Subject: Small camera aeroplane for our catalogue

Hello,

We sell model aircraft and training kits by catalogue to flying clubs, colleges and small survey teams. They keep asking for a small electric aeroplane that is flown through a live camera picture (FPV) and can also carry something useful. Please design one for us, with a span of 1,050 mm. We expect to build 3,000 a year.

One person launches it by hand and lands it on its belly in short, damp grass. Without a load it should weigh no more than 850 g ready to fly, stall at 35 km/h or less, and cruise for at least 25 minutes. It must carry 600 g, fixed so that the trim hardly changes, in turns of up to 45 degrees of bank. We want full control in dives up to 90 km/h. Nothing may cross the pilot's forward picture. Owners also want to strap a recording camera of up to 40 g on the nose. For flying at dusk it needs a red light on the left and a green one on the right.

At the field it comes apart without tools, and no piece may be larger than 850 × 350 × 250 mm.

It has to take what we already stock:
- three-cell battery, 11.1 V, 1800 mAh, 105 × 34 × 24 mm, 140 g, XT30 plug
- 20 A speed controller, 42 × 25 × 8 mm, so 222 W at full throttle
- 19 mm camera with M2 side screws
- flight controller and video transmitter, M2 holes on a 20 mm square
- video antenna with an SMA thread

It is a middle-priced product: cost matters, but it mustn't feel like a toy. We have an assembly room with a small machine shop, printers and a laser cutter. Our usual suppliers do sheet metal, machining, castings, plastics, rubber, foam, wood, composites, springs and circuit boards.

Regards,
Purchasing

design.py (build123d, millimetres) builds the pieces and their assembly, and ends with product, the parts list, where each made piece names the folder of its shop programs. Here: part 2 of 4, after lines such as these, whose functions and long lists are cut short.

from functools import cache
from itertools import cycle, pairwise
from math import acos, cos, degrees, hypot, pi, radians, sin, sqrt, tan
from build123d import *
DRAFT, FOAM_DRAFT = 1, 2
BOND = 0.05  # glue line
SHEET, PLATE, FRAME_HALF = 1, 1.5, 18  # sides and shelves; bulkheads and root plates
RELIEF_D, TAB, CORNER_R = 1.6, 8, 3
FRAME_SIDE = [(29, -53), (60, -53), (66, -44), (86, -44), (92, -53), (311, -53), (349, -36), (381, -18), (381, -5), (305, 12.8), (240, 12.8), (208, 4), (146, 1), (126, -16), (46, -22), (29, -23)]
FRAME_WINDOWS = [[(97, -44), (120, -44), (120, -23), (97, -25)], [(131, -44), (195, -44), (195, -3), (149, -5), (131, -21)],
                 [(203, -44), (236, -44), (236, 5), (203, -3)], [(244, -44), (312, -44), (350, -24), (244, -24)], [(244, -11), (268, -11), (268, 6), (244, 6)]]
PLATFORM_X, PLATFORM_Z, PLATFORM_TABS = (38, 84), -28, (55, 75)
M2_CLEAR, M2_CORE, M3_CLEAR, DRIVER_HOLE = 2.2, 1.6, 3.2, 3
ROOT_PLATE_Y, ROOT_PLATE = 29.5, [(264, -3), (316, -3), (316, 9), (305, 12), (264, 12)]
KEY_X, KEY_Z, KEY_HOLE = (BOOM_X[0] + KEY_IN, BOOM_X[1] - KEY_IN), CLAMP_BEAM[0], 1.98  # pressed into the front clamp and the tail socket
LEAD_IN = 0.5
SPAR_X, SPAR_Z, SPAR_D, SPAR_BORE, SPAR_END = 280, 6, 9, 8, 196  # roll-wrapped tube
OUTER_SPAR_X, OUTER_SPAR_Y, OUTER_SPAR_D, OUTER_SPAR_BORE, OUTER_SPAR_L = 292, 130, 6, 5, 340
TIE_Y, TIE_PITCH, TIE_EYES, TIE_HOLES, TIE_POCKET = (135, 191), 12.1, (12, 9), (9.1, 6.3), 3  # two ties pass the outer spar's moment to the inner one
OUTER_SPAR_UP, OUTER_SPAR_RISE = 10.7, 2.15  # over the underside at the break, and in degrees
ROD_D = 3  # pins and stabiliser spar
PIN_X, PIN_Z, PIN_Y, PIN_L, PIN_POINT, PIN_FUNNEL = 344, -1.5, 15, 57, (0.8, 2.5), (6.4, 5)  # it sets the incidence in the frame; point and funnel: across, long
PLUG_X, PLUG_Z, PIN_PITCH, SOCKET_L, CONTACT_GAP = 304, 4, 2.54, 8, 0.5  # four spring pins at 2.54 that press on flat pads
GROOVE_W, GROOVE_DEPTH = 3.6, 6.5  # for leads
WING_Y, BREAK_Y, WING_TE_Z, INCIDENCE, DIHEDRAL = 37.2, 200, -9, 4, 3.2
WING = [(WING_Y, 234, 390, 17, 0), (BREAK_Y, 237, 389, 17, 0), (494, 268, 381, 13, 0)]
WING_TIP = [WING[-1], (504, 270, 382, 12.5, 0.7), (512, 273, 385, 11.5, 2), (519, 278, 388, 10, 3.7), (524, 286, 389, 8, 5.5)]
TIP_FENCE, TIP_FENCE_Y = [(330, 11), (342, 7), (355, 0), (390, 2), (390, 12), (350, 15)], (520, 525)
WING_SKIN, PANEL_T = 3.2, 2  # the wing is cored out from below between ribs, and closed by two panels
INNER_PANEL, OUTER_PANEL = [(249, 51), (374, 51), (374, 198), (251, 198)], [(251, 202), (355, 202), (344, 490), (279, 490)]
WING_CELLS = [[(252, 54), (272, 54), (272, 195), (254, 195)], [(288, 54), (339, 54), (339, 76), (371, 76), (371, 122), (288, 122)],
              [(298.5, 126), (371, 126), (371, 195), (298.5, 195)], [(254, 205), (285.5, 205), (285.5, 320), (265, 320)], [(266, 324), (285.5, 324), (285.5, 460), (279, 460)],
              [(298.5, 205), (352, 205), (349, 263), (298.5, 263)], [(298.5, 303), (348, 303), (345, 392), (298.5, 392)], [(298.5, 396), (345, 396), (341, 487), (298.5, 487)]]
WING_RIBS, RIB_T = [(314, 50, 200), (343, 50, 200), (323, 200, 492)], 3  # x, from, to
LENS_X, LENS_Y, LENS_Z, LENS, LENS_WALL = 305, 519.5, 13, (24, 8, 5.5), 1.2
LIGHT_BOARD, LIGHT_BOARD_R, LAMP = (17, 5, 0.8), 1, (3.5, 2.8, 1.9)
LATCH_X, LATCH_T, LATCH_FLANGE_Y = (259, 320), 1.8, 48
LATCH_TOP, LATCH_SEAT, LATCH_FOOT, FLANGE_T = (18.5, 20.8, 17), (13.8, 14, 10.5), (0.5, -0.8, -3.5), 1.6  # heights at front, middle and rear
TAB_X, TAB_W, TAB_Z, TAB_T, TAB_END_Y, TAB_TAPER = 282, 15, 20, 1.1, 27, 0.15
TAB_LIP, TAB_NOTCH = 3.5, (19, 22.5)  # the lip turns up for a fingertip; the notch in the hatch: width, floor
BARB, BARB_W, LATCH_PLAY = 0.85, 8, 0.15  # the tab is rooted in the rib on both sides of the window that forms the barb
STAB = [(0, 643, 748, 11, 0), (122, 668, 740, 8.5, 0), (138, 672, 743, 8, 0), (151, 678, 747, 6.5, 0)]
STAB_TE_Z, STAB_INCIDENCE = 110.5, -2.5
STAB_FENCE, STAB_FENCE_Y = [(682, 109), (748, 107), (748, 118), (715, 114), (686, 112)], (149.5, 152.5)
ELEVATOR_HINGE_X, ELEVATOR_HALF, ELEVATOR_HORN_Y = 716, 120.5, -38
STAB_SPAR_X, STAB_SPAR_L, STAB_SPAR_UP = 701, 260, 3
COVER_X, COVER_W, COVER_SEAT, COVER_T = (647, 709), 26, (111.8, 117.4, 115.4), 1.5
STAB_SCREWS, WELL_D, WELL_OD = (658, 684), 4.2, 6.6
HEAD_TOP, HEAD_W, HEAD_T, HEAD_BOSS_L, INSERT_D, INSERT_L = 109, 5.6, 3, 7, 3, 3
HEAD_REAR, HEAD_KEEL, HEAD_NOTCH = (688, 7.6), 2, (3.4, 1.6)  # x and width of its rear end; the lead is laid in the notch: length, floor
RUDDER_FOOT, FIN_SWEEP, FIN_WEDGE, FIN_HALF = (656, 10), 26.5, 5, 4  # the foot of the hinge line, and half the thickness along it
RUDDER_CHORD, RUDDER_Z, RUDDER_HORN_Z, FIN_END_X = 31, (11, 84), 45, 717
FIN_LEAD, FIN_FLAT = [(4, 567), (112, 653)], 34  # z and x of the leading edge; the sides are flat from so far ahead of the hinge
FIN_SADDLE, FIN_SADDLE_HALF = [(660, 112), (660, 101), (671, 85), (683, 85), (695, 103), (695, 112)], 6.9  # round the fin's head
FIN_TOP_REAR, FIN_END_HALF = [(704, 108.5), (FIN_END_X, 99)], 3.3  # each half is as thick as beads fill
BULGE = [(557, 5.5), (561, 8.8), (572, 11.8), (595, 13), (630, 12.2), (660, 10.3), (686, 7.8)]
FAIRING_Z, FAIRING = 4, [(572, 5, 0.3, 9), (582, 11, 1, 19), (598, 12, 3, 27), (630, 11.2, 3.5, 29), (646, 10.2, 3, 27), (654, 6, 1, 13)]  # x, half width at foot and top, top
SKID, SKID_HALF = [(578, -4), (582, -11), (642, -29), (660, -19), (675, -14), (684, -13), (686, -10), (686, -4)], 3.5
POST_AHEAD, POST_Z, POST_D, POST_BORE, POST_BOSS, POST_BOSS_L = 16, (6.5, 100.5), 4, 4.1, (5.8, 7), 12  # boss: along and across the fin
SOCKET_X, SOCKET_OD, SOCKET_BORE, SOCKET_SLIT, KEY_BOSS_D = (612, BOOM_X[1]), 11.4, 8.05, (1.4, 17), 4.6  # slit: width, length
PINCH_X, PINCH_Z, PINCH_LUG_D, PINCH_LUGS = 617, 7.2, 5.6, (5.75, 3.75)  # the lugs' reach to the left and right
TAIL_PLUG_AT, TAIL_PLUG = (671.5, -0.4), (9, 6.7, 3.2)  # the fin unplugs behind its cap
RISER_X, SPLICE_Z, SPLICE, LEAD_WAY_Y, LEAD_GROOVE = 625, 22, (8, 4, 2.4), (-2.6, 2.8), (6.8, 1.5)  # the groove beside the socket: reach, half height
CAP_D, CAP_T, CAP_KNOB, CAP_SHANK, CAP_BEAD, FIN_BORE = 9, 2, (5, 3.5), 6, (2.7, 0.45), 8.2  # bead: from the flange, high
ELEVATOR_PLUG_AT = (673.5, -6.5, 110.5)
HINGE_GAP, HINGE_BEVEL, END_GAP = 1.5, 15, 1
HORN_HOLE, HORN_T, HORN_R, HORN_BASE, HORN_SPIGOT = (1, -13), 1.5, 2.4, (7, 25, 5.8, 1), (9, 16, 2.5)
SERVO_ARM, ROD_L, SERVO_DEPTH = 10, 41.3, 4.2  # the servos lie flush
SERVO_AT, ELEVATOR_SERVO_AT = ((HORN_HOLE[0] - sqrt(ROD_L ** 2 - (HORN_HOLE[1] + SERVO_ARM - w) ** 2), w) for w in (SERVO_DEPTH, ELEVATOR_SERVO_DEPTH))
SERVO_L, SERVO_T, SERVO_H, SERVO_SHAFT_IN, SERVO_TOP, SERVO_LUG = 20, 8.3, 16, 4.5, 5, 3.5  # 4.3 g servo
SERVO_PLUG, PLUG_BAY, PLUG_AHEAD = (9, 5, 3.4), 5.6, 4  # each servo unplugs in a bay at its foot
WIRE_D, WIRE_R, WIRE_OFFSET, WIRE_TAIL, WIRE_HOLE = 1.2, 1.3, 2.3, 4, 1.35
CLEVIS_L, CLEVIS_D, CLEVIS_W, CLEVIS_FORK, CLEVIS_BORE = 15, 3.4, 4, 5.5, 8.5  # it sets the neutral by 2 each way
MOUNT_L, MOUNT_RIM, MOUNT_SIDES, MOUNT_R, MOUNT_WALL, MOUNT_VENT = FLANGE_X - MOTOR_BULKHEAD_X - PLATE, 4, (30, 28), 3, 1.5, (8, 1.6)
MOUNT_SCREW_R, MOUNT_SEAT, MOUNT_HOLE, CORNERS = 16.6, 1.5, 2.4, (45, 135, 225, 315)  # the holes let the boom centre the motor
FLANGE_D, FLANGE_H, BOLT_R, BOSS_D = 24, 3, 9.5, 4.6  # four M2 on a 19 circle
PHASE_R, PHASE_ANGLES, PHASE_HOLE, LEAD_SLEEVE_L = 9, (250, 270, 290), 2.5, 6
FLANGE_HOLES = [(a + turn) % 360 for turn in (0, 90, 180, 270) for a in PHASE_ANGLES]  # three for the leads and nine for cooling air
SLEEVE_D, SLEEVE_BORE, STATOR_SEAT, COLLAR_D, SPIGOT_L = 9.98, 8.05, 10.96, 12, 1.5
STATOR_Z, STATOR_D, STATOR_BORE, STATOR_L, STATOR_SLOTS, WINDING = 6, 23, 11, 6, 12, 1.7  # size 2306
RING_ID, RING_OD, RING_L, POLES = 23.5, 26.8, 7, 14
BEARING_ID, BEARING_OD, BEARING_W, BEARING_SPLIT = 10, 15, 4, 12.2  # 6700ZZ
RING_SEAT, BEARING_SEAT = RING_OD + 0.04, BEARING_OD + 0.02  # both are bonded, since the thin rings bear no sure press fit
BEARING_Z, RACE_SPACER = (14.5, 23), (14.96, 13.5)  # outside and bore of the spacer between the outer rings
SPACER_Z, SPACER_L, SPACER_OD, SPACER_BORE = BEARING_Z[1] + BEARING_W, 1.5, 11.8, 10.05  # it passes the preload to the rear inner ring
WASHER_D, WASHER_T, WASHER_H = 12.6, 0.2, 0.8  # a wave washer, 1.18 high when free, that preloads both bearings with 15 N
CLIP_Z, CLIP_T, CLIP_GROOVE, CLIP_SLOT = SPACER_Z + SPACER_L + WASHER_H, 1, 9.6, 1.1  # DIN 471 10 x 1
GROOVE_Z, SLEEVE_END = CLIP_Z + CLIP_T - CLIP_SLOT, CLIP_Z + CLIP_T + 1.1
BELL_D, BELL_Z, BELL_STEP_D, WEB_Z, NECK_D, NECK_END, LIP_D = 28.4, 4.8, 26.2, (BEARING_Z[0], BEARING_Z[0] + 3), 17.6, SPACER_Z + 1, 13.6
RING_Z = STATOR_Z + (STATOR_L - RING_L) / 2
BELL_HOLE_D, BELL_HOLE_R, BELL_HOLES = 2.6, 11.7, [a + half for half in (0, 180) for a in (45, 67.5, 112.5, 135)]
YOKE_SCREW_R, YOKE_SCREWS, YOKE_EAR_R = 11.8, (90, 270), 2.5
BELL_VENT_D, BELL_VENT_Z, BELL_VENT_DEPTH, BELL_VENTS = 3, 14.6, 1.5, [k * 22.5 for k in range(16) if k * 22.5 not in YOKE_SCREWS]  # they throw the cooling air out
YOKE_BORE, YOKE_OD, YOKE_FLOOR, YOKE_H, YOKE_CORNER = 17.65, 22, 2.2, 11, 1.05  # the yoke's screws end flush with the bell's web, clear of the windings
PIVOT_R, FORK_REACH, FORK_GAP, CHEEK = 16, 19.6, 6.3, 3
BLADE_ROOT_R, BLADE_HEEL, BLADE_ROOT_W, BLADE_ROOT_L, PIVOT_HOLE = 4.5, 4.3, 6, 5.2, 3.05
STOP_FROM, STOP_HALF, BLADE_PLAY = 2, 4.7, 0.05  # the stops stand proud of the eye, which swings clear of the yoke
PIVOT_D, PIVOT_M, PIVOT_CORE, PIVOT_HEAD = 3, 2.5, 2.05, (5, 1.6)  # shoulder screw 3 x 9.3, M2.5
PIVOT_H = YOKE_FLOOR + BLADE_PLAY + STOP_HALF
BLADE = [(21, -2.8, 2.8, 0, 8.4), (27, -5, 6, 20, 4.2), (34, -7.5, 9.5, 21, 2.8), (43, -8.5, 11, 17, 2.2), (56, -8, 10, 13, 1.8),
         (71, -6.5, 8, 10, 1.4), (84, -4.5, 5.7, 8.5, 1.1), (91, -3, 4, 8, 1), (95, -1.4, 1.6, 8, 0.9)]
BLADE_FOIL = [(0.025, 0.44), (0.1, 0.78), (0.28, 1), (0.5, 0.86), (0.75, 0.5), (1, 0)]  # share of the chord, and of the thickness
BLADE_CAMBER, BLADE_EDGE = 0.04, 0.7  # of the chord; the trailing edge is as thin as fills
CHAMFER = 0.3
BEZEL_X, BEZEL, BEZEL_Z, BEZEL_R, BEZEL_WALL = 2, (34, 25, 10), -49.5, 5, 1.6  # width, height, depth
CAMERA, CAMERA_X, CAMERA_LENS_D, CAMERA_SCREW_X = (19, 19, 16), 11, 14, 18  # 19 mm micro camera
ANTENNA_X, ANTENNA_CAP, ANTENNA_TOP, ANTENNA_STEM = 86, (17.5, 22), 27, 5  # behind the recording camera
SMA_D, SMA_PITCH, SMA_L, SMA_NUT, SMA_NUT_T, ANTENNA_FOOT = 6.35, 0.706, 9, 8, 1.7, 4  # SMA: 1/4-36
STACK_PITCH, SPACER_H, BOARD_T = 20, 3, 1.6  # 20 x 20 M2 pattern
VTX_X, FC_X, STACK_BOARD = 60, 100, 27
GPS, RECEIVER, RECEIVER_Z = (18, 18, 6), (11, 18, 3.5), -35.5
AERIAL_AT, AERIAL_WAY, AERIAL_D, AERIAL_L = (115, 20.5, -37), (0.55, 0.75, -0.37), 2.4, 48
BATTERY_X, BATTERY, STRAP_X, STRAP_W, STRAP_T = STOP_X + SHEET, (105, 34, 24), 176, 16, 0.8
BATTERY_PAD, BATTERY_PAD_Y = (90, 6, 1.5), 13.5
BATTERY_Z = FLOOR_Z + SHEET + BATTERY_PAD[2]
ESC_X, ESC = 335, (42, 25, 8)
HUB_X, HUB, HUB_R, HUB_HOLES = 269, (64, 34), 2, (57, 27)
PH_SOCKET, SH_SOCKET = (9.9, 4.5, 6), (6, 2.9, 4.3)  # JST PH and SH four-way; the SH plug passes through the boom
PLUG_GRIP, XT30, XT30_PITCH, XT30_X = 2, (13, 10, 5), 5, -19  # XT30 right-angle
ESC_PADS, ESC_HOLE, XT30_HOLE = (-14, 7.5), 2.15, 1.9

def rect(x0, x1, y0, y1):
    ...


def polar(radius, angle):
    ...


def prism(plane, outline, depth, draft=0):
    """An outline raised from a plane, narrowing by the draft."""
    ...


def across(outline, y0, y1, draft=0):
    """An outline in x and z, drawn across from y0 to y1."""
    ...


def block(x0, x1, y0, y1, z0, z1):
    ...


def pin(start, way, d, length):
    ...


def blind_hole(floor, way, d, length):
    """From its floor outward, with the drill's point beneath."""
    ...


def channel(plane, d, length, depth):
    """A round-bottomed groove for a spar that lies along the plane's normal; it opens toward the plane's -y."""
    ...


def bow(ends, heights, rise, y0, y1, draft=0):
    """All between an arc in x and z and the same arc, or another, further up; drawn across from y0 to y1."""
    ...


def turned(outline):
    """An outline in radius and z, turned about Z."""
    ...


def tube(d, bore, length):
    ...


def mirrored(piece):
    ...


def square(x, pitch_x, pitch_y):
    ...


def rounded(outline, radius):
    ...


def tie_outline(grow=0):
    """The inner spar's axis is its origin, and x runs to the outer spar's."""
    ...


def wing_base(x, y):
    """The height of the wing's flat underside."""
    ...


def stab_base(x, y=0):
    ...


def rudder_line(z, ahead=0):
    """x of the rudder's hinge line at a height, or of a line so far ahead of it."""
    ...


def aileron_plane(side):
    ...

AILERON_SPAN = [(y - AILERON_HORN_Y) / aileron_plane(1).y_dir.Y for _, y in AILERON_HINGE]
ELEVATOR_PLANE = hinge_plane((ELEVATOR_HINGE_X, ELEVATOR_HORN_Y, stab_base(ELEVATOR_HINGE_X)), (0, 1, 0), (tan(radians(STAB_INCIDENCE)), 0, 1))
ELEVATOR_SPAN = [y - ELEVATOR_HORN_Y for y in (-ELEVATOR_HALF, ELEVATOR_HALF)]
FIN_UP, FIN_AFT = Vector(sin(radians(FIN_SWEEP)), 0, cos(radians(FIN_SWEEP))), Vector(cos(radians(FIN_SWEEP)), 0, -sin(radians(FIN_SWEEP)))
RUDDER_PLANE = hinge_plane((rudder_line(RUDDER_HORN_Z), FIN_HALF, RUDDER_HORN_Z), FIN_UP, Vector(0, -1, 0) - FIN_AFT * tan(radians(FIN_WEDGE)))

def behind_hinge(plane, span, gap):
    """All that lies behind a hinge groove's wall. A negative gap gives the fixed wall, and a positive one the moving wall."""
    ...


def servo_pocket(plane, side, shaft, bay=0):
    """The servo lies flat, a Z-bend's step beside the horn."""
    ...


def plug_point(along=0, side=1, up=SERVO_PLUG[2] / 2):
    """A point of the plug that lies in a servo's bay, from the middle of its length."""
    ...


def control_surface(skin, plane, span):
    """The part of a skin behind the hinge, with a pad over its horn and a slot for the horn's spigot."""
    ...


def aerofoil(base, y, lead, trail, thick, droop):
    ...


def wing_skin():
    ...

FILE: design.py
def outer_spar_plane(side):
    slope = tan(radians(OUTER_SPAR_RISE))
    z = wing_base(OUTER_SPAR_X, BREAK_Y) + (OUTER_SPAR_Y - BREAK_Y) * slope + OUTER_SPAR_UP
    return Plane((OUTER_SPAR_X, side * OUTER_SPAR_Y, z), x_dir=(-side, 0, 0), z_dir=(0, side, slope))


def tie_plane(y):
    """Through the middle of a tie's thickness, with x from the inner spar to the outer one."""
    spar = outer_spar_plane(1)
    rise = spar.origin.Z + (abs(y) - OUTER_SPAR_Y) * tan(radians(OUTER_SPAR_RISE)) - SPAR_Z
    return Plane((SPAR_X, y, SPAR_Z), x_dir=(OUTER_SPAR_X - SPAR_X, 0, rise), z_dir=(0, 1, 0))


def tie_pocket(y):
    """Open toward the wing's underside."""
    (big, small), plane = (eye / 2 + 0.2 for eye in TIE_EYES), tie_plane(y)
    far = plane.from_local_coords((TIE_PITCH, 0))
    with BuildPart() as pocket:
        extrude(plane * tie_outline(0.2), TIE_POCKET / 2, both=True)
        add(across([(SPAR_X - big - 0.3, -12), (far.X + small + 0.3, -12), (far.X + small, far.Z), (SPAR_X - big, SPAR_Z)], y + TIE_POCKET / 2, y - TIE_POCKET / 2))
    return pocket.part


def spanwise(x, y, z):
    """A plane whose normal points to the right wing tip, with y up."""
    return Plane((x, y, z), x_dir=(-1, 0, 0), z_dir=(0, 1, 0))


def panel_plane(outline, side=1):
    """The underside of the wing where a panel lies; its x and y are near those of the datum."""
    slope = tan(radians(DIHEDRAL)) if outline[0][1] > BREAK_Y else 0
    inward = Vector(tan(radians(INCIDENCE)), -side * slope, 1)
    plane = Plane((0, 0, wing_base(0, 0) - slope * BREAK_Y), x_dir=(1, 0, -inward.X), z_dir=inward)
    return plane if side > 0 else Plane(plane.offset(PANEL_T).origin, x_dir=plane.x_dir, z_dir=-inward)


def panel(outline, grow=0):
    plane = panel_plane(outline)
    corners = [plane.to_local_coords(Vector(x, y, wing_base(x, y))) for x, y in outline]
    with BuildSketch() as face:
        add(rounded([(p.X, p.Y) for p in corners], CORNER_R))
        if grow:
            offset(amount=grow)
    return face.sketch


def make_inner_wing_panel():
    """The spar ties stand in its two slots."""
    plane = panel_plane(INNER_PANEL)
    with BuildPart() as sheet:
        with BuildSketch():
            add(panel(INNER_PANEL))
            with Locations(*(tuple(plane.to_local_coords(Vector(SPAR_X, y, wing_base(SPAR_X, y))))[:2] for y in TIE_Y)):
                RectangleRounded(TIE_EYES[0], TIE_POCKET, 1, mode=Mode.SUBTRACT)
        extrude(amount=PANEL_T)
    return sheet.part


def make_outer_wing_panel():
    """The servo and its plug come out through its window."""
    u = SERVO_AT[0] - SERVO_SHAFT_IN
    window = [panel_plane(OUTER_PANEL).to_local_coords(aileron_plane(1).from_local_coords(p))
              for p in rect(u - SERVO_LUG - 0.6, u + SERVO_L + SERVO_LUG + 0.6, -WIRE_OFFSET - SERVO_TOP - SERVO_H - PLUG_BAY - 0.6, 4 - WIRE_OFFSET)]
    with BuildPart() as sheet:
        with BuildSketch():
            add(panel(OUTER_PANEL))
            add(rounded([(p.X, p.Y) for p in window], 1), mode=Mode.SUBTRACT)
        extrude(amount=PANEL_T)
    return sheet.part


@cache
def wing_rooms():
    """Channels and pockets in the right wing's underside."""
    plane, rise = aileron_plane(1), GROOVE_DEPTH - GROOVE_W / 2
    knee, crest = (Vector(PLUG_X, y, wing_base(PLUG_X, y) + rise) for y in (BREAK_Y, WING[-1][0]))
    tip = Vector(PLUG_X, LENS_Y + 1, LENS_Z + 1.5)
    lead = plane.from_local_coords(plug_point(-SERVO_PLUG[0], up=2.6))
    with BuildPart() as rooms:
        add(wing_skin().moved(Pos(0, 0, -WING_SKIN)))
        add(Part([prism(Plane.XY.offset(-12), cell, 45, DRAFT).solid() for cell in WING_CELLS]), mode=Mode.INTERSECT)
        for x, y0, y1 in WING_RIBS:
            add(prism(Plane.XY.offset(-12), rect(x - RIB_T / 2, x + RIB_T / 2, y0, y1), 45, -DRAFT / 2), mode=Mode.SUBTRACT)
        for outline in (INNER_PANEL, OUTER_PANEL):
            extrude(panel_plane(outline).offset(PANEL_T) * panel(outline, 0.2), -PANEL_T - 2)
        add(channel(spanwise(SPAR_X, WING_Y - 1, SPAR_Z), SPAR_D + 2 * BOND, SPAR_END - WING_Y + 1.5, 12))
        add(channel(outer_spar_plane(1).offset(-0.5), OUTER_SPAR_D + 2 * BOND, OUTER_SPAR_L + 1, 13))
        add([tie_pocket(y) for y in TIE_Y])
        add(channel(spanwise(PIN_X, WING_Y - 1, PIN_Z), ROD_D + 2 * BOND, PIN_Y + PIN_L - WING_Y + 1.3, 8))
        add(channel(spanwise(PLUG_X, WING_Y + 5, knee.Z), GROOVE_W, BREAK_Y - WING_Y - 4.5, 9))
        add(channel(Plane(knee, x_dir=(-1, 0, 0), z_dir=crest - knee), GROOVE_W + 0.2, (crest - knee).length + 1, 11))
        add(channel(Plane(crest, x_dir=(-1, 0, 0), z_dir=tip - crest), GROOVE_W + 0.4, (tip - crest).length + 1, 11))
        add(channel(Plane(lead, x_dir=(0, -1, 0), z_dir=(-1, 0, 0)), GROOVE_W + 0.6, lead.X - PLUG_X, 9))
        add(block(PLUG_X - 6, PLUG_X + 6, WING_Y - 1, WING_Y + 14, -12, PLUG_Z + 2.5))
        add(servo_pocket(plane, 1, SERVO_AT, PLUG_BAY))
    return rooms.part


@cache
def make_wing_right():
    span = (AILERON_SPAN[0] - END_GAP, AILERON_SPAN[1] + END_GAP)
    ends = (LATCH_X[0] - 0.1, LATCH_X[1] + 0.1)
    notch = rounded(rect(LENS_X - LENS[0] / 2 - 0.1, LENS_X + LENS[0] / 2 + 0.1, -10, LENS_Z + LENS[1] / 2 + 0.1), LENS[1] / 2 + 0.1)
    with BuildPart() as wing:
        add(wing_skin())
        loft([aerofoil(wing_base, *row) for row in WING_TIP])
        add(across(TIP_FENCE, *TIP_FENCE_Y))
        add(behind_hinge(aileron_plane(1), span, -HINGE_GAP / 2), mode=Mode.SUBTRACT)
        add(wing_rooms(), mode=Mode.SUBTRACT)
        add(block(*ends, WING_Y - 1, WING_Y + LATCH_T, -20, 30), mode=Mode.SUBTRACT)
        add(bow(ends, LATCH_SEAT, 10, WING_Y, LATCH_FLANGE_Y + 0.1), mode=Mode.SUBTRACT)
        extrude(Plane.XZ.offset(-LENS_Y) * notch, 10, dir=(0, 1, 0), mode=Mode.SUBTRACT)
    return wing.part


def make_wing_left():
    return mirrored(make_wing_right())


@cache
def make_aileron_right():
    return control_surface(wing_skin(), aileron_plane(1), AILERON_SPAN)


def make_aileron_left():
    return mirrored(make_aileron_right())


def tab_back():
    """The upper face of the latch's tab in y and z, from its root to the end of its lip."""
    knee = TAB_Z + TAB_T + TAB_TAPER
    return [(WING_Y + LATCH_T, TAB_Z + TAB_T), (TAB_END_Y + 0.4, knee), (TAB_END_Y - TAB_LIP, knee + TAB_LIP + 0.4)]


@cache
def make_latch_right():
    """Root rib, flange and snap tab in one. Lifting the tab by its lip frees the wing."""
    outer, catch, end, knee = WING_Y + LATCH_T, ROOT_PLATE_Y - LATCH_PLAY, TAB_END_Y - TAB_LIP, (TAB_END_Y, TAB_Z + TAB_TAPER)
    with BuildPart() as latch:
        add(bow(LATCH_X, LATCH_FOOT, LATCH_TOP, WING_Y, outer))
        add(bow(LATCH_X, LATCH_SEAT, FLANGE_T, outer, LATCH_FLANGE_Y, 0.6 * DRAFT))
        fillet(latch.faces().sort_by(Axis.Y)[-1].edges().sort_by(SortBy.LENGTH)[:2], 4)
        tab = prism(Plane.YZ.offset(TAB_X - TAB_W), [(end, knee[1] + TAB_LIP), knee, (outer, TAB_Z), *tab_back()], 2 * TAB_W)
        add(tab & across(rect(TAB_X - TAB_W / 2, TAB_X + TAB_W / 2, 0, 2 * TAB_Z), outer, end, DRAFT))
        add(block(TAB_X - BARB_W / 2, TAB_X + BARB_W / 2, TAB_END_Y, outer + 1, TAB_Z - 2, TAB_Z + TAB_TAPER), mode=Mode.SUBTRACT)
        with BuildSketch(Plane.YZ.offset(TAB_X)):
            Polygon(knee, (catch - 0.6, TAB_Z - BARB), (catch, TAB_Z - BARB), (catch, TAB_Z), (outer, TAB_Z + TAB_TAPER), *tab_back()[:2], align=None)
        extrude(amount=BARB_W / 2, both=True)
        with BuildSketch(Plane.XZ.offset(-outer)):  # for the joiner and the plug
            with Locations((SPAR_X, SPAR_Z)):
                Circle(SPAR_BORE / 2)
            with Locations((PLUG_X, PLUG_Z)):
                Rectangle(4 * PIN_PITCH + 2 * BOND, PIN_PITCH + 2 * BOND)
        extrude(amount=LATCH_T, mode=Mode.SUBTRACT)
    return latch.part


def make_latch_left():
    return mirrored(make_latch_right())


def make_tip_lens():
    length, width, high = LENS
    with BuildPart() as lens:
        with BuildSketch():
            SlotOverall(length, width)
        extrude(amount=high, taper=2 * DRAFT)
        fillet(lens.faces().sort_by(Axis.Z)[-1].edges(), 3)
        with BuildSketch():
            SlotOverall(length - 2 * LENS_WALL, width - 2 * LENS_WALL)
        hollow = extrude(amount=high - LENS_WALL, taper=2 * DRAFT, mode=Mode.PRIVATE)
        add(hollow.fillet(3 - LENS_WALL, hollow.faces().sort_by(Axis.Z)[-1].edges()), mode=Mode.SUBTRACT)
    return lens.part


def make_light_board():
    with BuildPart() as board:
        with BuildSketch():
            RectangleRounded(*LIGHT_BOARD[:2], LIGHT_BOARD_R)
        extrude(amount=LIGHT_BOARD[2])
    return board.part


# ---------------------------------------------------------------- tail

@cache
def stab_skin():
    with BuildPart() as skin:
        loft([aerofoil(stab_base, -row[0], *row[1:]) for row in STAB[:0:-1]] + [aerofoil(stab_base, *row) for row in STAB], ruled=True)
    return skin.part


def cover_plan(grow=0):
    with BuildPart() as tool:
        with BuildSketch(Plane.XY.offset(HEAD_TOP - 5)):
            with Locations((sum(COVER_X) / 2, 0)):
                RectangleRounded(COVER_X[1] - COVER_X[0] + 2 * grow, COVER_W + 2 * grow, 10 + grow)
        extrude(amount=25)
    return tool.part


def cover_bow(rise, lift=0):
    return bow((COVER_X[0] - 1, COVER_X[1] + 1), [z + lift for z in COVER_SEAT], rise, -COVER_W, COVER_W)


def head_plan(grow=0):
    """The fin's head, which widens toward the post."""
    (x0, small), (x1, big) = (STAB_SCREWS[0], HEAD_W / 2 + grow), (HEAD_REAR[0], HEAD_REAR[1] / 2 + grow)
    lean = degrees(acos((small - big) / (x1 - x0)))
    with BuildSketch(Plane.XY.offset(HEAD_TOP)) as face:
        with BuildLine():
            front, rear = CenterArc((x0, 0), small, lean, 360 - 2 * lean), CenterArc((x1, 0), big, -lean, 2 * lean)
            Line(front @ 1, rear @ 0)
            Line(rear @ 1, front @ 0)
        make_face()
    return face.sketch


def stab_rooms():
    """Pockets in the stabiliser's underside."""
    lead_x = sum(STAB_SCREWS) / 2
    with BuildPart() as rooms:
        add(servo_pocket(ELEVATOR_PLANE, -1, ELEVATOR_SERVO_AT))
        add(channel(spanwise(STAB_SPAR_X, -STAB_SPAR_L / 2 - 0.5, stab_base(STAB_SPAR_X) + STAB_SPAR_UP), ROD_D + 2 * BOND, STAB_SPAR_L + 1, 6))
        extrude(head_plan(0.15), -8)
        add(block(lead_x - 3, lead_x + 7, ELEVATOR_HORN_Y + 19, 4, HEAD_TOP - 8, ELEVATOR_PLUG_AT[2] + SERVO_PLUG[2]))
    return rooms.part


def make_stabiliser():
    with BuildPart() as stab:
        add(stab_skin())
        for side in (1, -1):
            add(across(STAB_FENCE, *(side * y for y in STAB_FENCE_Y)))
        add(behind_hinge(ELEVATOR_PLANE, (ELEVATOR_SPAN[0] - END_GAP, ELEVATOR_SPAN[1] + END_GAP), -HINGE_GAP / 2), mode=Mode.SUBTRACT)
        add(stab_rooms(), mode=Mode.SUBTRACT)
        add(cover_bow(8) & cover_plan(0.2), mode=Mode.SUBTRACT)
        for x in STAB_SCREWS:
            add(pin((x, 0, HEAD_TOP - 8), (0, 0, 1), WELL_OD + 0.6, 25), mode=Mode.SUBTRACT)
    return stab.part


def make_elevator():
    return control_surface(stab_skin(), ELEVATOR_PLANE, ELEVATOR_SPAN)


def make_stabiliser_cover():
    """Its two wells reach down to the fin's head, so the screws don't crush the foam."""
    with BuildPart() as cover:
        with BuildSketch(Plane.XY.offset(HEAD_TOP)):
            with Locations(*((x, 0) for x in STAB_SCREWS)):
                Circle(WELL_OD / 2)
        extrude(amount=12, taper=-DRAFT)
        add(cover_bow(12, COVER_T / 2), mode=Mode.SUBTRACT)
        add(cover_bow(COVER_T) & cover_plan())
        with BuildSketch(Plane.XY.offset(HEAD_TOP + COVER_T)):
            with Locations(*((x, 0) for x in STAB_SCREWS)):
                Circle(WELL_D / 2)
        extrude(amount=12, taper=-DRAFT, mode=Mode.SUBTRACT)
        with Locations(*((x, 0, HEAD_TOP) for x in STAB_SCREWS)):
            Cylinder(M2_CLEAR / 2, 4 * COVER_T, mode=Mode.SUBTRACT)
    return cover.part


def fin_section(z, lead):
    hinge, slope = rudder_line(z), tan(radians(FIN_WEDGE)) * FIN_AFT.X
    start, half, tail = hinge - FIN_FLAT, FIN_HALF + FIN_FLAT * slope, FIN_HALF - RUDDER_CHORD * slope
    nose = [Vector(lead + u * (start - lead), side * h * half, z) for side, way in ((1, 1), (-1, -1)) for u, h in [(1, 1), (0.6, 0.98), (0.3, 0.85), (0.08, 0.5)][::way]]
    nose.insert(4, Vector(lead, 0, z))
    corners = [nose[-1], Vector(hinge + RUDDER_CHORD, -tail, z), Vector(hinge + RUDDER_CHORD, tail, z), nose[0]]
    return Face(Wire([Edge.make_spline(nose, parameters=[0, 4, 7, 9.4, 11, 12.6, 15, 18, 22]), *(Edge.make_line(a, b) for a, b in pairwise(corners))]))


@cache
def fin_blade():
    with BuildPart() as blade:
        loft([fin_section(*row) for row in FIN_LEAD], ruled=True)
        add(across([(FIN_TOP_REAR[0][0], 130), *FIN_TOP_REAR, (FIN_END_X, 0), (760, 0), (760, 130)], 20, -20), mode=Mode.SUBTRACT)
    return blade.part


def post_point(z):
    return Vector(rudder_line(z, POST_AHEAD), 0, z)


FIN_LEAD_WAY = [(RISER_X, 0), (RISER_X, 36), (629, 44), (646, 71), (sum(STAB_SCREWS) / 2 - 3, 94), (sum(STAB_SCREWS) / 2, 106)]


def post_boss(start, length, grow=0):
    """Widest across the fin, which is the way that a knock on the stabiliser bends it."""
    with BuildPart() as boss:
        with BuildSketch(Plane(start, x_dir=FIN_AFT, z_dir=FIN_UP)):
            RectangleRounded(POST_BOSS[0] + 2 * grow, POST_BOSS[1] + 2 * grow, 2.4 + grow)
        extrude(amount=length)
    return boss.part


def pinch_lug(reach, grow=0):
    """One of the lugs beside the socket's slit; it reaches so far to the right."""
    with BuildPart() as lug:
        with BuildSketch(Plane.XZ):
            with Locations((PINCH_X, PINCH_Z - 1.5)):
                SlotCenterToCenter(3, PINCH_LUG_D + 2 * grow, rotation=90)
        extrude(amount=-reach, taper=DRAFT)
    return lug.part


@cache
def fin_rooms():
    """What the fin's halves close round: boom, socket, post, head and leads.."""
    reach, half = LEAD_GROOVE
    with BuildPart() as rooms:
        add(pin((BULGE[0][0] - 1, 0, 0), (1, 0, 0), FIN_BORE, BULGE[-1][0] - BULGE[0][0] + 2))
        add(pin((SOCKET_X[0] - 0.2, 0, 0), (1, 0, 0), SOCKET_OD + 2 * BOND, SOCKET_X[1] - SOCKET_X[0] + 0.4))
        add([pinch_lug(-PINCH_LUGS[0] - 0.7, 0.2), pinch_lug(PINCH_LUGS[1] + 0.1, 0.2)])
        add(pin((BULGE[-1][0] - CAP_BEAD[0], 0, 0), (-1, 0, 0), FIN_BORE + 2 * CAP_BEAD[1], CAP_SHANK - CAP_BEAD[0]))
        add(pin((KEY_X[1], 0, 0), (0, 0, -1), KEY_BOSS_D + 0.2, 0.1 - KEY_Z))
        add(pin(post_point(0), FIN_UP, POST_D + 2 * BOND, POST_Z[1] / FIN_UP.Z - 2))
        add(post_boss(post_point(0), POST_Z[0] / FIN_UP.Z + POST_BOSS_L + 0.3, 0.1))
        add(post_boss(post_point(POST_Z[1]) - FIN_UP * (POST_BOSS_L + 0.3), POST_BOSS_L + HEAD_BOSS_L, 0.1))
        extrude(head_plan(BOND).moved(Pos(0, 0, 3)), -HEAD_BOSS_L - 3.2)
        add(across([(x - 3, z) for x, z in FIN_LEAD_WAY] + [(x + 3, z) for x, z in FIN_LEAD_WAY[::-1]], *LEAD_WAY_Y))
        add(prism(Plane.XY.offset(-half), [(RISER_X, 0), (TAIL_PLUG_AT[0], 0), (TAIL_PLUG_AT[0], 3), (SOCKET_X[1] + 4, reach), (RISER_X, reach)], 2 * half))
        add(prism(Plane.YZ.offset(PINCH_X), [(0, -half), (reach, -half), (reach, 6), (LEAD_WAY_Y[1], 14), (0, 14)], post_point(12).X - PINCH_X))
    return rooms.part


def fairing_section(x, foot, neck, top):
    return Face(Wire.make_polygon([(x, -foot, FAIRING_Z), (x, foot, FAIRING_Z), (x, neck, top), (x, -neck, top)]))


@cache
def fin_body():
    """Both halves as one."""
    root = aerofoil(stab_base, -20, *STAB[0][1:])
    with BuildPart() as fin:
        add(fin_blade())
        add(across([(FIN_END_X, RUDDER_Z[1]), (rudder_line(RUDDER_Z[1]), RUDDER_Z[1]), *FIN_TOP_REAR], FIN_END_HALF, -FIN_END_HALF))
        add(across(FIN_SADDLE, FIN_SADDLE_HALF, -FIN_SADDLE_HALF))
        add(behind_hinge(RUDDER_PLANE, (-90, 90), -HINGE_GAP / 2) & block(600, 760, -30, 30, 0, RUDDER_Z[1] + 2 * END_GAP), mode=Mode.SUBTRACT)
        extrude(root, 40, dir=(0, 1, 0), mode=Mode.SUBTRACT)
        add(block(630, 760, -20, 20, STAB_TE_Z - 1, 130), mode=Mode.SUBTRACT)
        with BuildSketch():
            with BuildLine():
                Spline(*BULGE)
                Polyline(BULGE[-1], (BULGE[-1][0], 0), (BULGE[0][0], 0), BULGE[0])
            make_face()
        add(revolve(axis=Axis.X, mode=Mode.PRIVATE).rotate(Axis.X, 20))
        loft([fairing_section(*row) for row in FAIRING], ruled=True)
        add(across(SKID, SKID_HALF, -SKID_HALF))
        add(fin_rooms(), mode=Mode.SUBTRACT)
        add(pin((PINCH_X, 0, PINCH_Z), (0, 1, 0), WELL_D, 20), mode=Mode.SUBTRACT)
        add(servo_pocket(RUDDER_PLANE, 1, SERVO_AT, PLUG_BAY), mode=Mode.SUBTRACT)
    return fin.part


def make_fin_left():
    with BuildPart() as half:
        add(fin_body())
        split(bisect_by=Plane.XZ, keep=Keep.TOP)
    return half.part


def make_fin_right():
    with BuildPart() as half:
        add(fin_body())
        split(bisect_by=Plane.XZ, keep=Keep.BOTTOM)
    return half.part


def make_rudder():
    with BuildPart() as rudder:
        add(control_surface(fin_blade(), RUDDER_PLANE, (-90, 90)))
        add(across([(640, RUDDER_Z[0] + 2.5), (690, RUDDER_Z[0] - 1), (760, RUDDER_Z[1]), (640, RUDDER_Z[1])], 20, -20), mode=Mode.INTERSECT)
    return rudder.part


def socket_core(reach=1):
    """The tapered core of the bore for the boom, with a blade for the slit."""
    length, small, (width, slit) = SOCKET_X[1] - SOCKET_X[0] + reach, SOCKET_BORE / 2 - 0.6, SOCKET_SLIT
    cone = Solid.make_cone(small, small + length * tan(radians(DRAFT * 0.6)), length, Plane((SOCKET_X[1], 0, 0), z_dir=(-1, 0, 0)))
    return cone + prism(Plane.YZ.offset(SOCKET_X[0] + slit), rect(-width / 2, width / 2, 0, PINCH_Z + PINCH_LUG_D), -slit - reach, -0.6 * DRAFT)


def moulded_socket():
    left, right = PINCH_LUGS
    with BuildPart() as socket:
        add(pin((SOCKET_X[0], 0, 0), (1, 0, 0), SOCKET_OD, SOCKET_X[1] - SOCKET_X[0]))
        add(post_boss(post_point(0), POST_Z[0] / FIN_UP.Z + POST_BOSS_L))
        add(pin((KEY_X[1], 0, 0), (0, 0, -1), KEY_BOSS_D, -KEY_Z))
        add([pinch_lug(-left), pinch_lug(right)])
        add(socket_core(), mode=Mode.SUBTRACT)
        add(pin((PINCH_X, -left, PINCH_Z), (0, 1, 0), M2_CLEAR, left + right), mode=Mode.SUBTRACT)
        add(pin((PINCH_X, -left, PINCH_Z), (0, 1, 0), INSERT_D, INSERT_L), mode=Mode.SUBTRACT)
    return socket.part


def make_tail_socket():
    """Slides on the boom up to its key, is pinched shut on it, and carries the fin's post.."""
    with BuildPart() as socket:
        add(moulded_socket())
        add(pin((SOCKET_X[0], 0, 0), (1, 0, 0), SOCKET_BORE, SOCKET_X[1] - SOCKET_X[0]), mode=Mode.SUBTRACT)
        add(Solid.make_cone(SOCKET_BORE / 2 + LEAD_IN, SOCKET_BORE / 2, LEAD_IN, Plane.YZ.offset(SOCKET_X[0])), mode=Mode.SUBTRACT)
        add(pin((KEY_X[1], 0, 0), (0, 0, -1), KEY_HOLE, -KEY_Z), mode=Mode.SUBTRACT)
        add(blind_hole(post_point(POST_Z[0]), FIN_UP, POST_BORE, POST_BOSS_L + 1), mode=Mode.SUBTRACT)
    return socket.part


def head_cores(reach=1):
    """The holes for the two inserts."""
    return [pin((x, 0, HEAD_TOP - 5), (0, 0, 1), INSERT_D, 5 + reach) for x in STAB_SCREWS]


def moulded_head():
    middle, (notch, floor) = sum(STAB_SCREWS) / 2, HEAD_NOTCH
    with BuildPart() as head:
        add(post_boss(post_point(POST_Z[1]) - FIN_UP * POST_BOSS_L, 2 * POST_BOSS_L))
        split(bisect_by=Plane.XY.offset(HEAD_TOP - 1), keep=Keep.BOTTOM)
        extrude(head_plan(), -HEAD_T)
        for x in STAB_SCREWS:
            add(pin((x, 0, HEAD_TOP - HEAD_BOSS_L), (0, 0, 1), HEAD_W - 0.1, HEAD_BOSS_L - 1))
        add(block(*STAB_SCREWS, -HEAD_KEEL / 2, HEAD_KEEL / 2, HEAD_TOP - HEAD_BOSS_L, HEAD_TOP - 1))
        add(block(middle - notch / 2, middle + notch / 2, floor, HEAD_W, HEAD_TOP - HEAD_T, HEAD_TOP), mode=Mode.SUBTRACT)
        add(head_cores(), mode=Mode.SUBTRACT)
    return head.part


def make_fin_head():
    """Keys into the stabiliser and takes its screws.."""
    with BuildPart() as head:
        add(moulded_head())
        add(blind_hole(post_point(POST_Z[1]), -FIN_UP, POST_BORE, POST_BOSS_L + 1), mode=Mode.SUBTRACT)
    return head.part


def cap_core(reach=1):
    top, inside = CAP_T + CAP_KNOB[1] - 1.4, FIN_BORE / 2 - 1.4
    return turned([(0, top), (1.2, top), (1.3, 0.8), (inside, -0.6), (inside + 0.1, -CAP_SHANK), (inside + 0.1, -CAP_SHANK - reach), (0, -CAP_SHANK - reach)])


def make_tail_cap():
    """Its bead snaps into the foam; it is pulled by its knob to reach the fin's plug. Origin: the face that bears on the fin's end."""
    knob, high, shank, (start, bead) = CAP_KNOB[0] / 2, CAP_T + CAP_KNOB[1], FIN_BORE / 2 - BOND, CAP_BEAD
    with BuildPart() as cap:
        add(turned([(0, high), (knob - 0.6, high), (knob - 0.1, high - 0.5), (knob, CAP_T), (CAP_D / 2 - 0.1, CAP_T), (CAP_D / 2, 0), (shank, 0), (shank, -start),
                    (shank + bead, -start - 0.7), (shank + bead, -start - 1.2), (shank - 0.3, -CAP_SHANK), (0, -CAP_SHANK)]))
        add(cap_core(), mode=Mode.SUBTRACT)
    return cap.part


# ---------------------------------------------------------------- motor and propeller

def mount_section(z, wall=0):
    share = (z + MOUNT_L) / (MOUNT_L + MOUNT_RIM)
    side = MOUNT_SIDES[0] + (MOUNT_SIDES[1] - MOUNT_SIDES[0]) * share
    with BuildSketch(Plane.XY.offset(z)) as face:
        RectangleRounded(side - 2 * wall, side - 2 * wall, MOUNT_R - wall)
    return face.sketch.face()


def mount_vents(reach=2):
    width, high = MOUNT_VENT
    return [block(FLANGE_D / 2 - 0.5, MOUNT_SIDES[0] / 2 + reach, -width / 2, width / 2, 0.6, 0.6 + high).rotate(Axis.Z, a) for a in (0, 90, 180, 270)]

def mount_holes():
    """For the four screws in its corners."""
    return [Solid.make_cone(MOUNT_HOLE / 2 + (MOUNT_L + MOUNT_SEAT) * tan(radians(0.6 * DRAFT)), MOUNT_HOLE / 2, MOUNT_L + MOUNT_SEAT, Plane((*polar(MOUNT_SCREW_R, a), -MOUNT_L)))
            for a in CORNERS]


def make_motor_mount():
    """It stands on a corner, turned by 45 degrees against the sleeve. Its corner screws are driven from behind, past the bell."""
    with BuildPart() as mount:
        loft([mount_section(-MOUNT_L), mount_section(MOUNT_RIM)])
        loft([mount_section(-MOUNT_L, MOUNT_WALL), mount_section(-SPIGOT_L, MOUNT_WALL)], mode=Mode.SUBTRACT)
        with BuildSketch():
            Circle(FLANGE_D / 2 + 0.6)
        extrude(amount=MOUNT_RIM, taper=-DRAFT, mode=Mode.SUBTRACT)
        with BuildSketch(Plane.XY.offset(-MOUNT_L)):
            with PolarLocations(MOUNT_SCREW_R - 0.35, 4, 45):
                Circle(BOSS_D / 2 + 0.1)
        extrude(amount=MOUNT_L - SPIGOT_L + 0.1, taper=-DRAFT)
        with BuildSketch(Plane.XY.offset(MOUNT_SEAT)):
            with PolarLocations(MOUNT_SCREW_R + BOSS_D / 2, 4, 45):
                Rectangle(2 * BOSS_D, 3 * BOSS_D)
        extrude(amount=MOUNT_RIM, taper=-DRAFT, mode=Mode.SUBTRACT)
        add(mount_holes(), mode=Mode.SUBTRACT)
        with BuildSketch():
            Circle(COLLAR_D / 2 + 0.05)
            with PolarLocations(BOLT_R, 4):
                Circle(M2_CLEAR / 2)
            sweep_angle = PHASE_ANGLES[-1] - PHASE_ANGLES[0]
            for angle in CORNERS:  # for the leads and the cooling air
                with BuildLine(mode=Mode.PRIVATE):
                    middle = CenterArc((0, 0), PHASE_R, angle - sweep_angle / 2, sweep_angle)
                SlotArc(middle, PHASE_HOLE + 0.2)
        extrude(amount=-SPIGOT_L, mode=Mode.SUBTRACT)
        add(mount_vents(), mode=Mode.SUBTRACT)
    return mount.part


def make_motor_sleeve():
    """The stator's seat ends in the shoulder of the front bearing."""
    bore, seat, stator, collar, flange, c = SLEEVE_BORE / 2, SLEEVE_D / 2, STATOR_SEAT / 2, COLLAR_D / 2, FLANGE_D / 2, CHAMFER
    with BuildPart() as sleeve:
        add(turned([(bore, LEAD_IN - SPIGOT_L), (bore + LEAD_IN, -SPIGOT_L), (collar - c, -SPIGOT_L), (collar, c - SPIGOT_L), (collar, 0), (flange, 0), (flange, FLANGE_H), (collar, FLANGE_H),
                    (collar, STATOR_Z), (stator, STATOR_Z), (stator, BEARING_Z[0]), (seat, BEARING_Z[0]), (seat, GROOVE_Z), (CLIP_GROOVE / 2, GROOVE_Z),
                    (CLIP_GROOVE / 2, GROOVE_Z + CLIP_SLOT), (seat, GROOVE_Z + CLIP_SLOT), (seat, SLEEVE_END - c), (seat - c, SLEEVE_END), (bore, SLEEVE_END)]))
        with PolarLocations(BOLT_R, 4, 45):
            Hole(1)
        with Locations(*(polar(PHASE_R, a) for a in FLANGE_HOLES)):
            Hole(PHASE_HOLE / 2)
    return sleeve.part


def make_race_spacer():
    return tube(*RACE_SPACER, BEARING_Z[1] - BEARING_Z[0] - BEARING_W)


def make_bearing_spacer():
    return tube(SPACER_OD, SPACER_BORE, SPACER_L)


def make_rotor_bell():
    outer, ring, seat, neck, c = BELL_D / 2, RING_SEAT / 2, BEARING_SEAT / 2, NECK_D / 2, CHAMFER
    lip = BEARING_Z[1] + BEARING_W
    with BuildPart() as bell:
        add(turned([(ring, BELL_Z), (outer, BELL_Z), (outer, WEB_Z[1] - c), (outer - c, WEB_Z[1]), (neck, WEB_Z[1]), (neck, NECK_END - c), (neck - c, NECK_END),
                    (LIP_D / 2, NECK_END), (LIP_D / 2, lip), (seat, lip), (seat, WEB_Z[0] + c), (seat + c, WEB_Z[0]), (BELL_STEP_D / 2, WEB_Z[0]),
                    (BELL_STEP_D / 2, RING_Z + RING_L), (ring, RING_Z + RING_L)]))
        with Locations(*(polar(BELL_HOLE_R, a) for a in BELL_HOLES)):
            Hole(BELL_HOLE_D / 2)
        with Locations(*(polar(YOKE_SCREW_R, a) for a in YOKE_SCREWS)):
            Hole(1)
        add([blind_hole((*polar(outer - BELL_VENT_DEPTH, a), BELL_VENT_Z), (*polar(1, a), 0), BELL_VENT_D, 2 * BELL_VENT_DEPTH) for a in BELL_VENTS], mode=Mode.SUBTRACT)
    return bell.part


def yoke_outline(gap):
    """The ring with its two screw bosses and its two forks; without a gap, their floors."""
    half, wall = FORK_GAP / 2 + CHEEK, PIVOT_R - STOP_HALF - BLADE_PLAY
    with BuildSketch() as face:
        Circle(YOKE_OD / 2)
        Rectangle(2 * FORK_REACH, 2 * half)
        SlotCenterToCenter(2 * YOKE_SCREW_R, 2 * YOKE_EAR_R, rotation=YOKE_SCREWS[0])
        fillet([v for v in face.vertices() if abs(v.X) > FORK_REACH - 0.1 or abs(v.Y) > half + 1 and hypot(v.X, v.Y) < YOKE_OD / 2 + 0.1], YOKE_CORNER)
        fillet([v for v in face.vertices() if abs(abs(v.Y) - half) < 0.01 and abs(v.X) < YOKE_OD / 2], 2 * YOKE_CORNER)
        if gap:
            with Locations((wall + 5, 0), (-wall - 5, 0)):
                RectangleRounded(10, gap, YOKE_CORNER, mode=Mode.SUBTRACT)
    return face.sketch


def make_hub_yoke():
    with BuildPart() as yoke:
        extrude(yoke_outline(0), YOKE_FLOOR)
        extrude(yoke_outline(FORK_GAP), YOKE_H)
        Hole(YOKE_BORE / 2)
        chamfer(yoke.edges().filter_by(GeomType.CIRCLE).filter_by(lambda e: abs(e.radius - YOKE_BORE / 2) < 0.01).sort_by(Axis.Z)[0], CHAMFER)
        with Locations(*(polar(YOKE_SCREW_R, a) for a in YOKE_SCREWS)):
            Hole(M2_CLEAR / 2)
        for side in (1, -1):  # each pivot screw passes one cheek and is threaded in the other
            add(pin((side * PIVOT_R, 0, PIVOT_H), (0, side, 0), PIVOT_HOLE, FORK_GAP / 2 + CHEEK), mode=Mode.SUBTRACT)
            add(pin((side * PIVOT_R, 0, PIVOT_H), (0, -side, 0), PIVOT_M, FORK_GAP / 2 + CHEEK), mode=Mode.SUBTRACT)
    return yoke.part


def blade_section(radius, lead, trail, pitch, thick):
    """An aerofoil with a round nose, cambered toward the front; at the root, which has no pitch, it is straight and blunt."""
    land, camber = max(BLADE_EDGE, thick - 3.7) / 2, BLADE_CAMBER * (trail - lead) * bool(pitch)

    def point(u, h, face):
        y = lead + u * (trail - lead)
        return Vector(radius - PIVOT_R, y, y * tan(radians(pitch)) - 4 * camber * u * (1 - u) + face * (land * u + h * (thick / 2 - 0.3 * land)))

    stations = [(u, h, -1) for u, h in BLADE_FOIL[::-1]] + [(0, 0, 0)] + [(u, h, 1) for u, h in BLADE_FOIL]
    outline = Edge.make_spline([point(*station) for station in stations], parameters=[face * sqrt(u) for u, _, face in stations])
    return Face(Wire([outline, Edge.make_line(outline @ 1, outline @ 0)]))


@cache
def moulded_blade():
    """Origin: the pivot; x outward, z aft. The flats of its root are its two stops."""
    end = BLADE_ROOT_L
    with BuildPart() as blade:
        with BuildSketch(Plane.XZ):
            Circle(BLADE_ROOT_R)
            Polygon((0, -BLADE_ROOT_R), (STOP_FROM, -STOP_HALF), (end, -STOP_HALF), (end, STOP_HALF), (STOP_FROM, STOP_HALF), (0, BLADE_ROOT_R), align=None)
        extrude(amount=BLADE_ROOT_W / 2, both=True)
        chamfer([e for e in blade.edges() if abs(e.center().Y) > BLADE_ROOT_W / 2 - 0.01 and e.center().X < end - 0.01], YOKE_CORNER - 0.15)
        split(bisect_by=Plane.YZ.offset(-BLADE_HEEL))  # a flat for the gate, clear of the yoke
        loft([blade_section(*row) for row in BLADE])
    return blade.part


def make_blade():
    with BuildPart() as blade:
        add(moulded_blade())
        add(pin((0, -BLADE_ROOT_W, 0), (0, 1, 0), PIVOT_HOLE, 2 * BLADE_ROOT_W), mode=Mode.SUBTRACT)
    return blade.part


def make_distribution_board():
    with BuildPart() as board:
        with BuildSketch():
            RectangleRounded(*HUB, HUB_R)
            with Locations(*square(0, *HUB_HOLES)):
                Circle(M2_CLEAR / 2, mode=Mode.SUBTRACT)
            for x, y, d in ((XT30_X, XT30_PITCH / 2, XT30_HOLE), (*ESC_PADS, ESC_HOLE)):
                with Locations((x, y), (x, -y)):
                    Circle(d / 2, mode=Mode.SUBTRACT)
        extrude(amount=BOARD_T)
    return board.part


# ---------------------------------------------------------------- bought pieces

UPRIGHT = (Align.CENTER, Align.CENTER, Align.MIN)


def hex_nut(d, flats, thick):
    with BuildPart() as nut:
        with BuildSketch():
            RegularPolygon(flats / 2, 6, major_radius=False)
            Circle(d / 2, mode=Mode.SUBTRACT)
        extrude(amount=thick)
    return nut.part


def make_stator():
    with BuildPart() as stator:
        with BuildSketch():
            Circle(STATOR_D / 2)
            with PolarLocations(STATOR_D / 2, STATOR_SLOTS, 15):
                Rectangle(8, 0.8, mode=Mode.SUBTRACT)
        extrude(amount=STATOR_L)
        with BuildSketch(Plane.XY.offset(-WINDING)):
            with PolarLocations(9, STATOR_SLOTS):
                RectangleRounded(4, 3.2, 1)
        extrude(amount=STATOR_L + 2 * WINDING)
        Hole(STATOR_BORE / 2)
    return stator.part


def make_magnet_ring():
    with BuildPart() as ring:
        with BuildSketch():
            Circle(RING_OD / 2)
            Circle(RING_ID / 2, mode=Mode.SUBTRACT)
            with PolarLocations(RING_ID / 2, POLES):
                Rectangle(2, 0.9, mode=Mode.SUBTRACT)
        extrude(amount=RING_L)
    return ring.part


def make_inner_ring():
    return tube(BEARING_SPLIT, BEARING_ID, BEARING_W)


def make_outer_ring():
    return tube(BEARING_OD, BEARING_SPLIT + 0.1, BEARING_W)


def make_wave_washer():
    """Three waves, at its working height."""
    wave = (WASHER_H - WASHER_T) / 2
    rims = [Edge.make_spline([(*polar(d / 2, a), wave + wave * cos(radians(3 * a))) for a in range(0, 360, 10)], periodic=True) for d in (BEARING_ID, WASHER_D)]
    with BuildPart() as washer:
        extrude(Face.make_surface_from_curves(*rims), amount=WASHER_T, dir=(0, 0, 1))
    return washer.part


def make_circlip():
    inner, lug, gap = CLIP_GROOVE / 2, 3.3, 2.4
    with BuildPart() as clip:
        with BuildSketch():
            with Locations((0, 0.35)):
                Circle(inner + 1.45)
            Polygon(*rect(-gap / 2 - 3, gap / 2 + 3, -inner - lug, -inner / 2), align=None)
            Circle(inner + lug, mode=Mode.INTERSECT)
            Circle(inner, mode=Mode.SUBTRACT)
            Polygon(*rect(-gap / 2, gap / 2, -inner - lug, 0), align=None, mode=Mode.SUBTRACT)
            with Locations((2.7, -6), (-2.7, -6)):
                Circle(0.75, mode=Mode.SUBTRACT)
        extrude(amount=CLIP_T)
    return clip.part


def make_servo_case():
    """Origin: on the shaft, in the middle of the arm's thickness."""
    x0, half = -SERVO_SHAFT_IN, SERVO_T / 2
    with BuildPart() as case:
        add(block(x0, x0 + SERVO_L, -half, half, -SERVO_TOP - SERVO_H, -SERVO_TOP))
        add(block(x0 - SERVO_LUG, x0 + SERVO_L + SERVO_LUG, -half, half, -SERVO_TOP - 3.6, -SERVO_TOP - 2.4))
        add(pin((0, 0, -SERVO_TOP), (0, 0, 1), SERVO_T - 0.5, 2.6))
        add(pin((0, 0, -SERVO_TOP), (0, 0, 1), 4, 3), mode=Mode.SUBTRACT)
        for x in (x0 - SERVO_LUG / 2, x0 + SERVO_L + SERVO_LUG / 2):
            add(pin((x, 0, -SERVO_TOP - 4), (0, 0, 1), 1.6, 2), mode=Mode.SUBTRACT)
    return case.part


def make_servo_arm():
    with BuildPart() as arm:
        with BuildSketch():
            Circle(2.9)
            with Locations((0, SERVO_ARM / 2)):
                SlotCenterToCenter(SERVO_ARM, 3.4, rotation=90)
            with Locations((0, SERVO_ARM), (0, SERVO_ARM - 2.5)):
                Circle(WIRE_HOLE / 2, mode=Mode.SUBTRACT)
        extrude(amount=HORN_T / 2, both=True)
        add(pin((0, 0, -SERVO_TOP + 0.05), (0, 0, 1), 3.9, SERVO_TOP))
        add(pin((0, 0, -2.3), (0, 0, 1), 5.8, 2))
        add(pin((0, 0, 0), (0, 0, 1), 3.2, 1.7))
    return arm.part


def make_clevis():
    """Origin: the middle of its pin, which snaps through one cheek; the rod comes from -x."""
    with BuildPart() as clevis:
        with BuildSketch(Plane.XZ):
            with Locations((-CLEVIS_FORK / 2, 0)):
                SlotCenterToCenter(CLEVIS_FORK, CLEVIS_D)
        extrude(amount=CLEVIS_W / 2, both=True)
        add(block(-CLEVIS_FORK, CLEVIS_D, -HORN_T / 2 - 0.1, HORN_T / 2 + 0.1, -CLEVIS_D, CLEVIS_D), mode=Mode.SUBTRACT)
        add(pin((0, -CLEVIS_W / 2, 0), (0, 1, 0), WIRE_D, CLEVIS_W))
        add(pin((-CLEVIS_L, 0, 0), (1, 0, 0), CLEVIS_D - 0.2, CLEVIS_L - CLEVIS_FORK))
        add(pin((-CLEVIS_L, 0, 0), (1, 0, 0), WIRE_D, CLEVIS_BORE), mode=Mode.SUBTRACT)
    return clevis.part


def pack(size, radius):
    with BuildPart() as unit:
        Box(*size, align=UPRIGHT)
        fillet(unit.edges().filter_by(Axis.X), radius)
    return unit.part


def make_battery():
    return pack(BATTERY, 2)


def make_speed_controller():
    return pack(ESC, 1.5)


def make_receiver():
    return pack(RECEIVER, 0.8)


def make_aerial():
    return tube(AERIAL_D, 0, AERIAL_L)


def make_battery_pad():
    return pack(BATTERY_PAD, 0.2)


def make_positioning_module():
    length, width, high = GPS
    with BuildPart() as module:
        Box(length, width, high - 2, align=UPRIGHT)
        fillet(module.edges().filter_by(Axis.Z), 1.5)
        Box(width - 3, width - 3, high, align=UPRIGHT)
    return module.part


def stack_board(parts):
    with BuildPart() as board:
        with BuildSketch():
            RectangleRounded(STACK_BOARD, STACK_BOARD, 2.5)
            with Locations(*square(0, STACK_PITCH, STACK_PITCH)):
                Circle(M2_CLEAR / 2, mode=Mode.SUBTRACT)
        extrude(amount=BOARD_T)
        for x, y, *size in parts:
            with Locations((x, y, BOARD_T)):
                Box(*size, align=UPRIGHT)
    return board.part


def make_flight_controller():
    """Its USB-C socket stands upright, under the nose hatch."""
    with BuildPart() as controller:
        add(stack_board([(0, -2, 8, 8, 1.2), (11, 0, 4.5, 14, 4.3), (-11, 0, 4.5, 14, 4.3), (0, -11, 12, 4.5, 4.3)]))
        with BuildSketch(Plane.XY.offset(BOARD_T)):
            with Locations((0, 9)):
                SlotOverall(8.94, 3.16)
                SlotOverall(8.34, 2.56, mode=Mode.SUBTRACT)
        extrude(amount=7.5)
    return controller.part


def make_video_transmitter():
    return stack_board([(0, 0, 14, 25, 5), (11, 0, 4.5, 12, 4.3), (-11, 0, 4.5, 12, 4.3)])


def make_camera():
    """Origin: the middle of the case's front; z runs aft."""
    with BuildPart() as camera:
        Box(*CAMERA, align=UPRIGHT)
        fillet(camera.edges().filter_by(Axis.Z), 2)
        add(pin((0, 0, 0), (0, 0, -1), CAMERA_LENS_D, CAMERA_X - BEZEL_X))
        for side in (1, -1):
            add(pin((side * CAMERA[0] / 2, 0, CAMERA_SCREW_X - CAMERA_X), (-side, 0, 0), 2, 4), mode=Mode.SUBTRACT)
    return camera.part


def make_antenna_socket():
    """SMA bulkhead socket; z = 0 is the face that bears under the platform."""
    return turned([(0, -6), (2, -6), (2, -2), (SMA_NUT / 2, -2), (SMA_NUT / 2, 0), (SMA_D / 2, 0), (SMA_D / 2, SMA_L), (0, SMA_L)])


def make_antenna_nut():
    return hex_nut(SMA_D, SMA_NUT, SMA_NUT_T)


def make_antenna():
    (cap, high), top = ANTENNA_CAP, ANTENNA_TOP - PLATFORM_Z - ANTENNA_FOOT
    return turned([(SMA_D / 2, 0), (SMA_NUT / 2, 0), (SMA_NUT / 2, 9), (ANTENNA_STEM / 2, 11), (ANTENNA_STEM / 2, top - high), (cap / 2 - 1, top - high), (cap / 2, top - high + 1),
                   (cap / 2 - 0.3, top - 1), (cap / 2 - 1.3, top), (0, top), (0, SMA_L - ANTENNA_FOOT), (SMA_D / 2, SMA_L - ANTENNA_FOOT)])


def make_battery_strap():
    """Over the battery, out through the frame's windows and round its lower rails; z runs aft, and y up from the datum."""
    half = [(FRAME_HALF + SHEET, FRAME_SIDE[0][1]), (FRAME_HALF + SHEET, FRAME_WINDOWS[1][0][1]), (BATTERY[1] / 2, BATTERY_Z + BATTERY[2])]
    with BuildPart() as strap:
        with BuildSketch():
            inside = Polygon(*half, *[(-y, z) for y, z in half[::-1]], align=None)
            offset(amount=STRAP_T)
            add(inside, mode=Mode.SUBTRACT)
        extrude(amount=STRAP_W / 2, both=True)
    return strap.part


def make_wing_plug():
    """Its spring pins are drawn as pressed in, by 1 of their stroke of 1.5."""
    with BuildPart() as plug:
        Box(4 * PIN_PITCH, PIN_PITCH, PIN_PITCH, align=UPRIGHT)
        with Locations((0, 0, -CONTACT_GAP)), GridLocations(PIN_PITCH, 0, 4, 1):
            Cylinder(0.5, CONTACT_GAP + 5.7, align=UPRIGHT)
    return plug.part


def make_wing_socket():
    with BuildPart() as socket:
        with Locations((0, 0, 0.1)):
            Box(4 * PIN_PITCH, PIN_PITCH, SOCKET_L - 0.1, align=UPRIGHT)
        with GridLocations(PIN_PITCH, 0, 4, 1):
            Cylinder(1, 1, align=UPRIGHT)
    return socket.part


def housing(size, wall, floor):
    """A keyed socket, open at the top."""
    x, y, z = size
    with BuildPart() as socket:
        Box(x, y, z, align=UPRIGHT)
        add(block(wall - x / 2, x / 2 - wall, wall - y / 2, y / 2 - wall, floor, z), mode=Mode.SUBTRACT)
        add(block(-1, 1, 0, y, floor + 1, z), mode=Mode.SUBTRACT)
    return socket.part


def keyed_plug(size, wall, floor, out, grip):
    x, y, z = size
    with BuildPart() as plug:
        add(block(wall - x / 2, x / 2 - wall, wall - y / 2, y / 2 - wall, floor, z))
        add(block(-0.9, 0.9, 0, y / 2, floor + 1.2, z))
        add(block(-grip / 2, grip / 2, -y / 2, y / 2, z, z + out))
    return plug.part


def make_lead_socket():
    return housing(PH_SOCKET, 0.5, 1.5)


def make_lead_plug():
    return keyed_plug(PH_SOCKET, 0.49, 1.5, PLUG_GRIP, PH_SOCKET[0])


def make_tail_lead_socket():
    return housing(SH_SOCKET, 0.5, 1.2)


def make_tail_lead_plug():
    return keyed_plug(SH_SOCKET, 0.49, 1.2, PLUG_GRIP, 5)
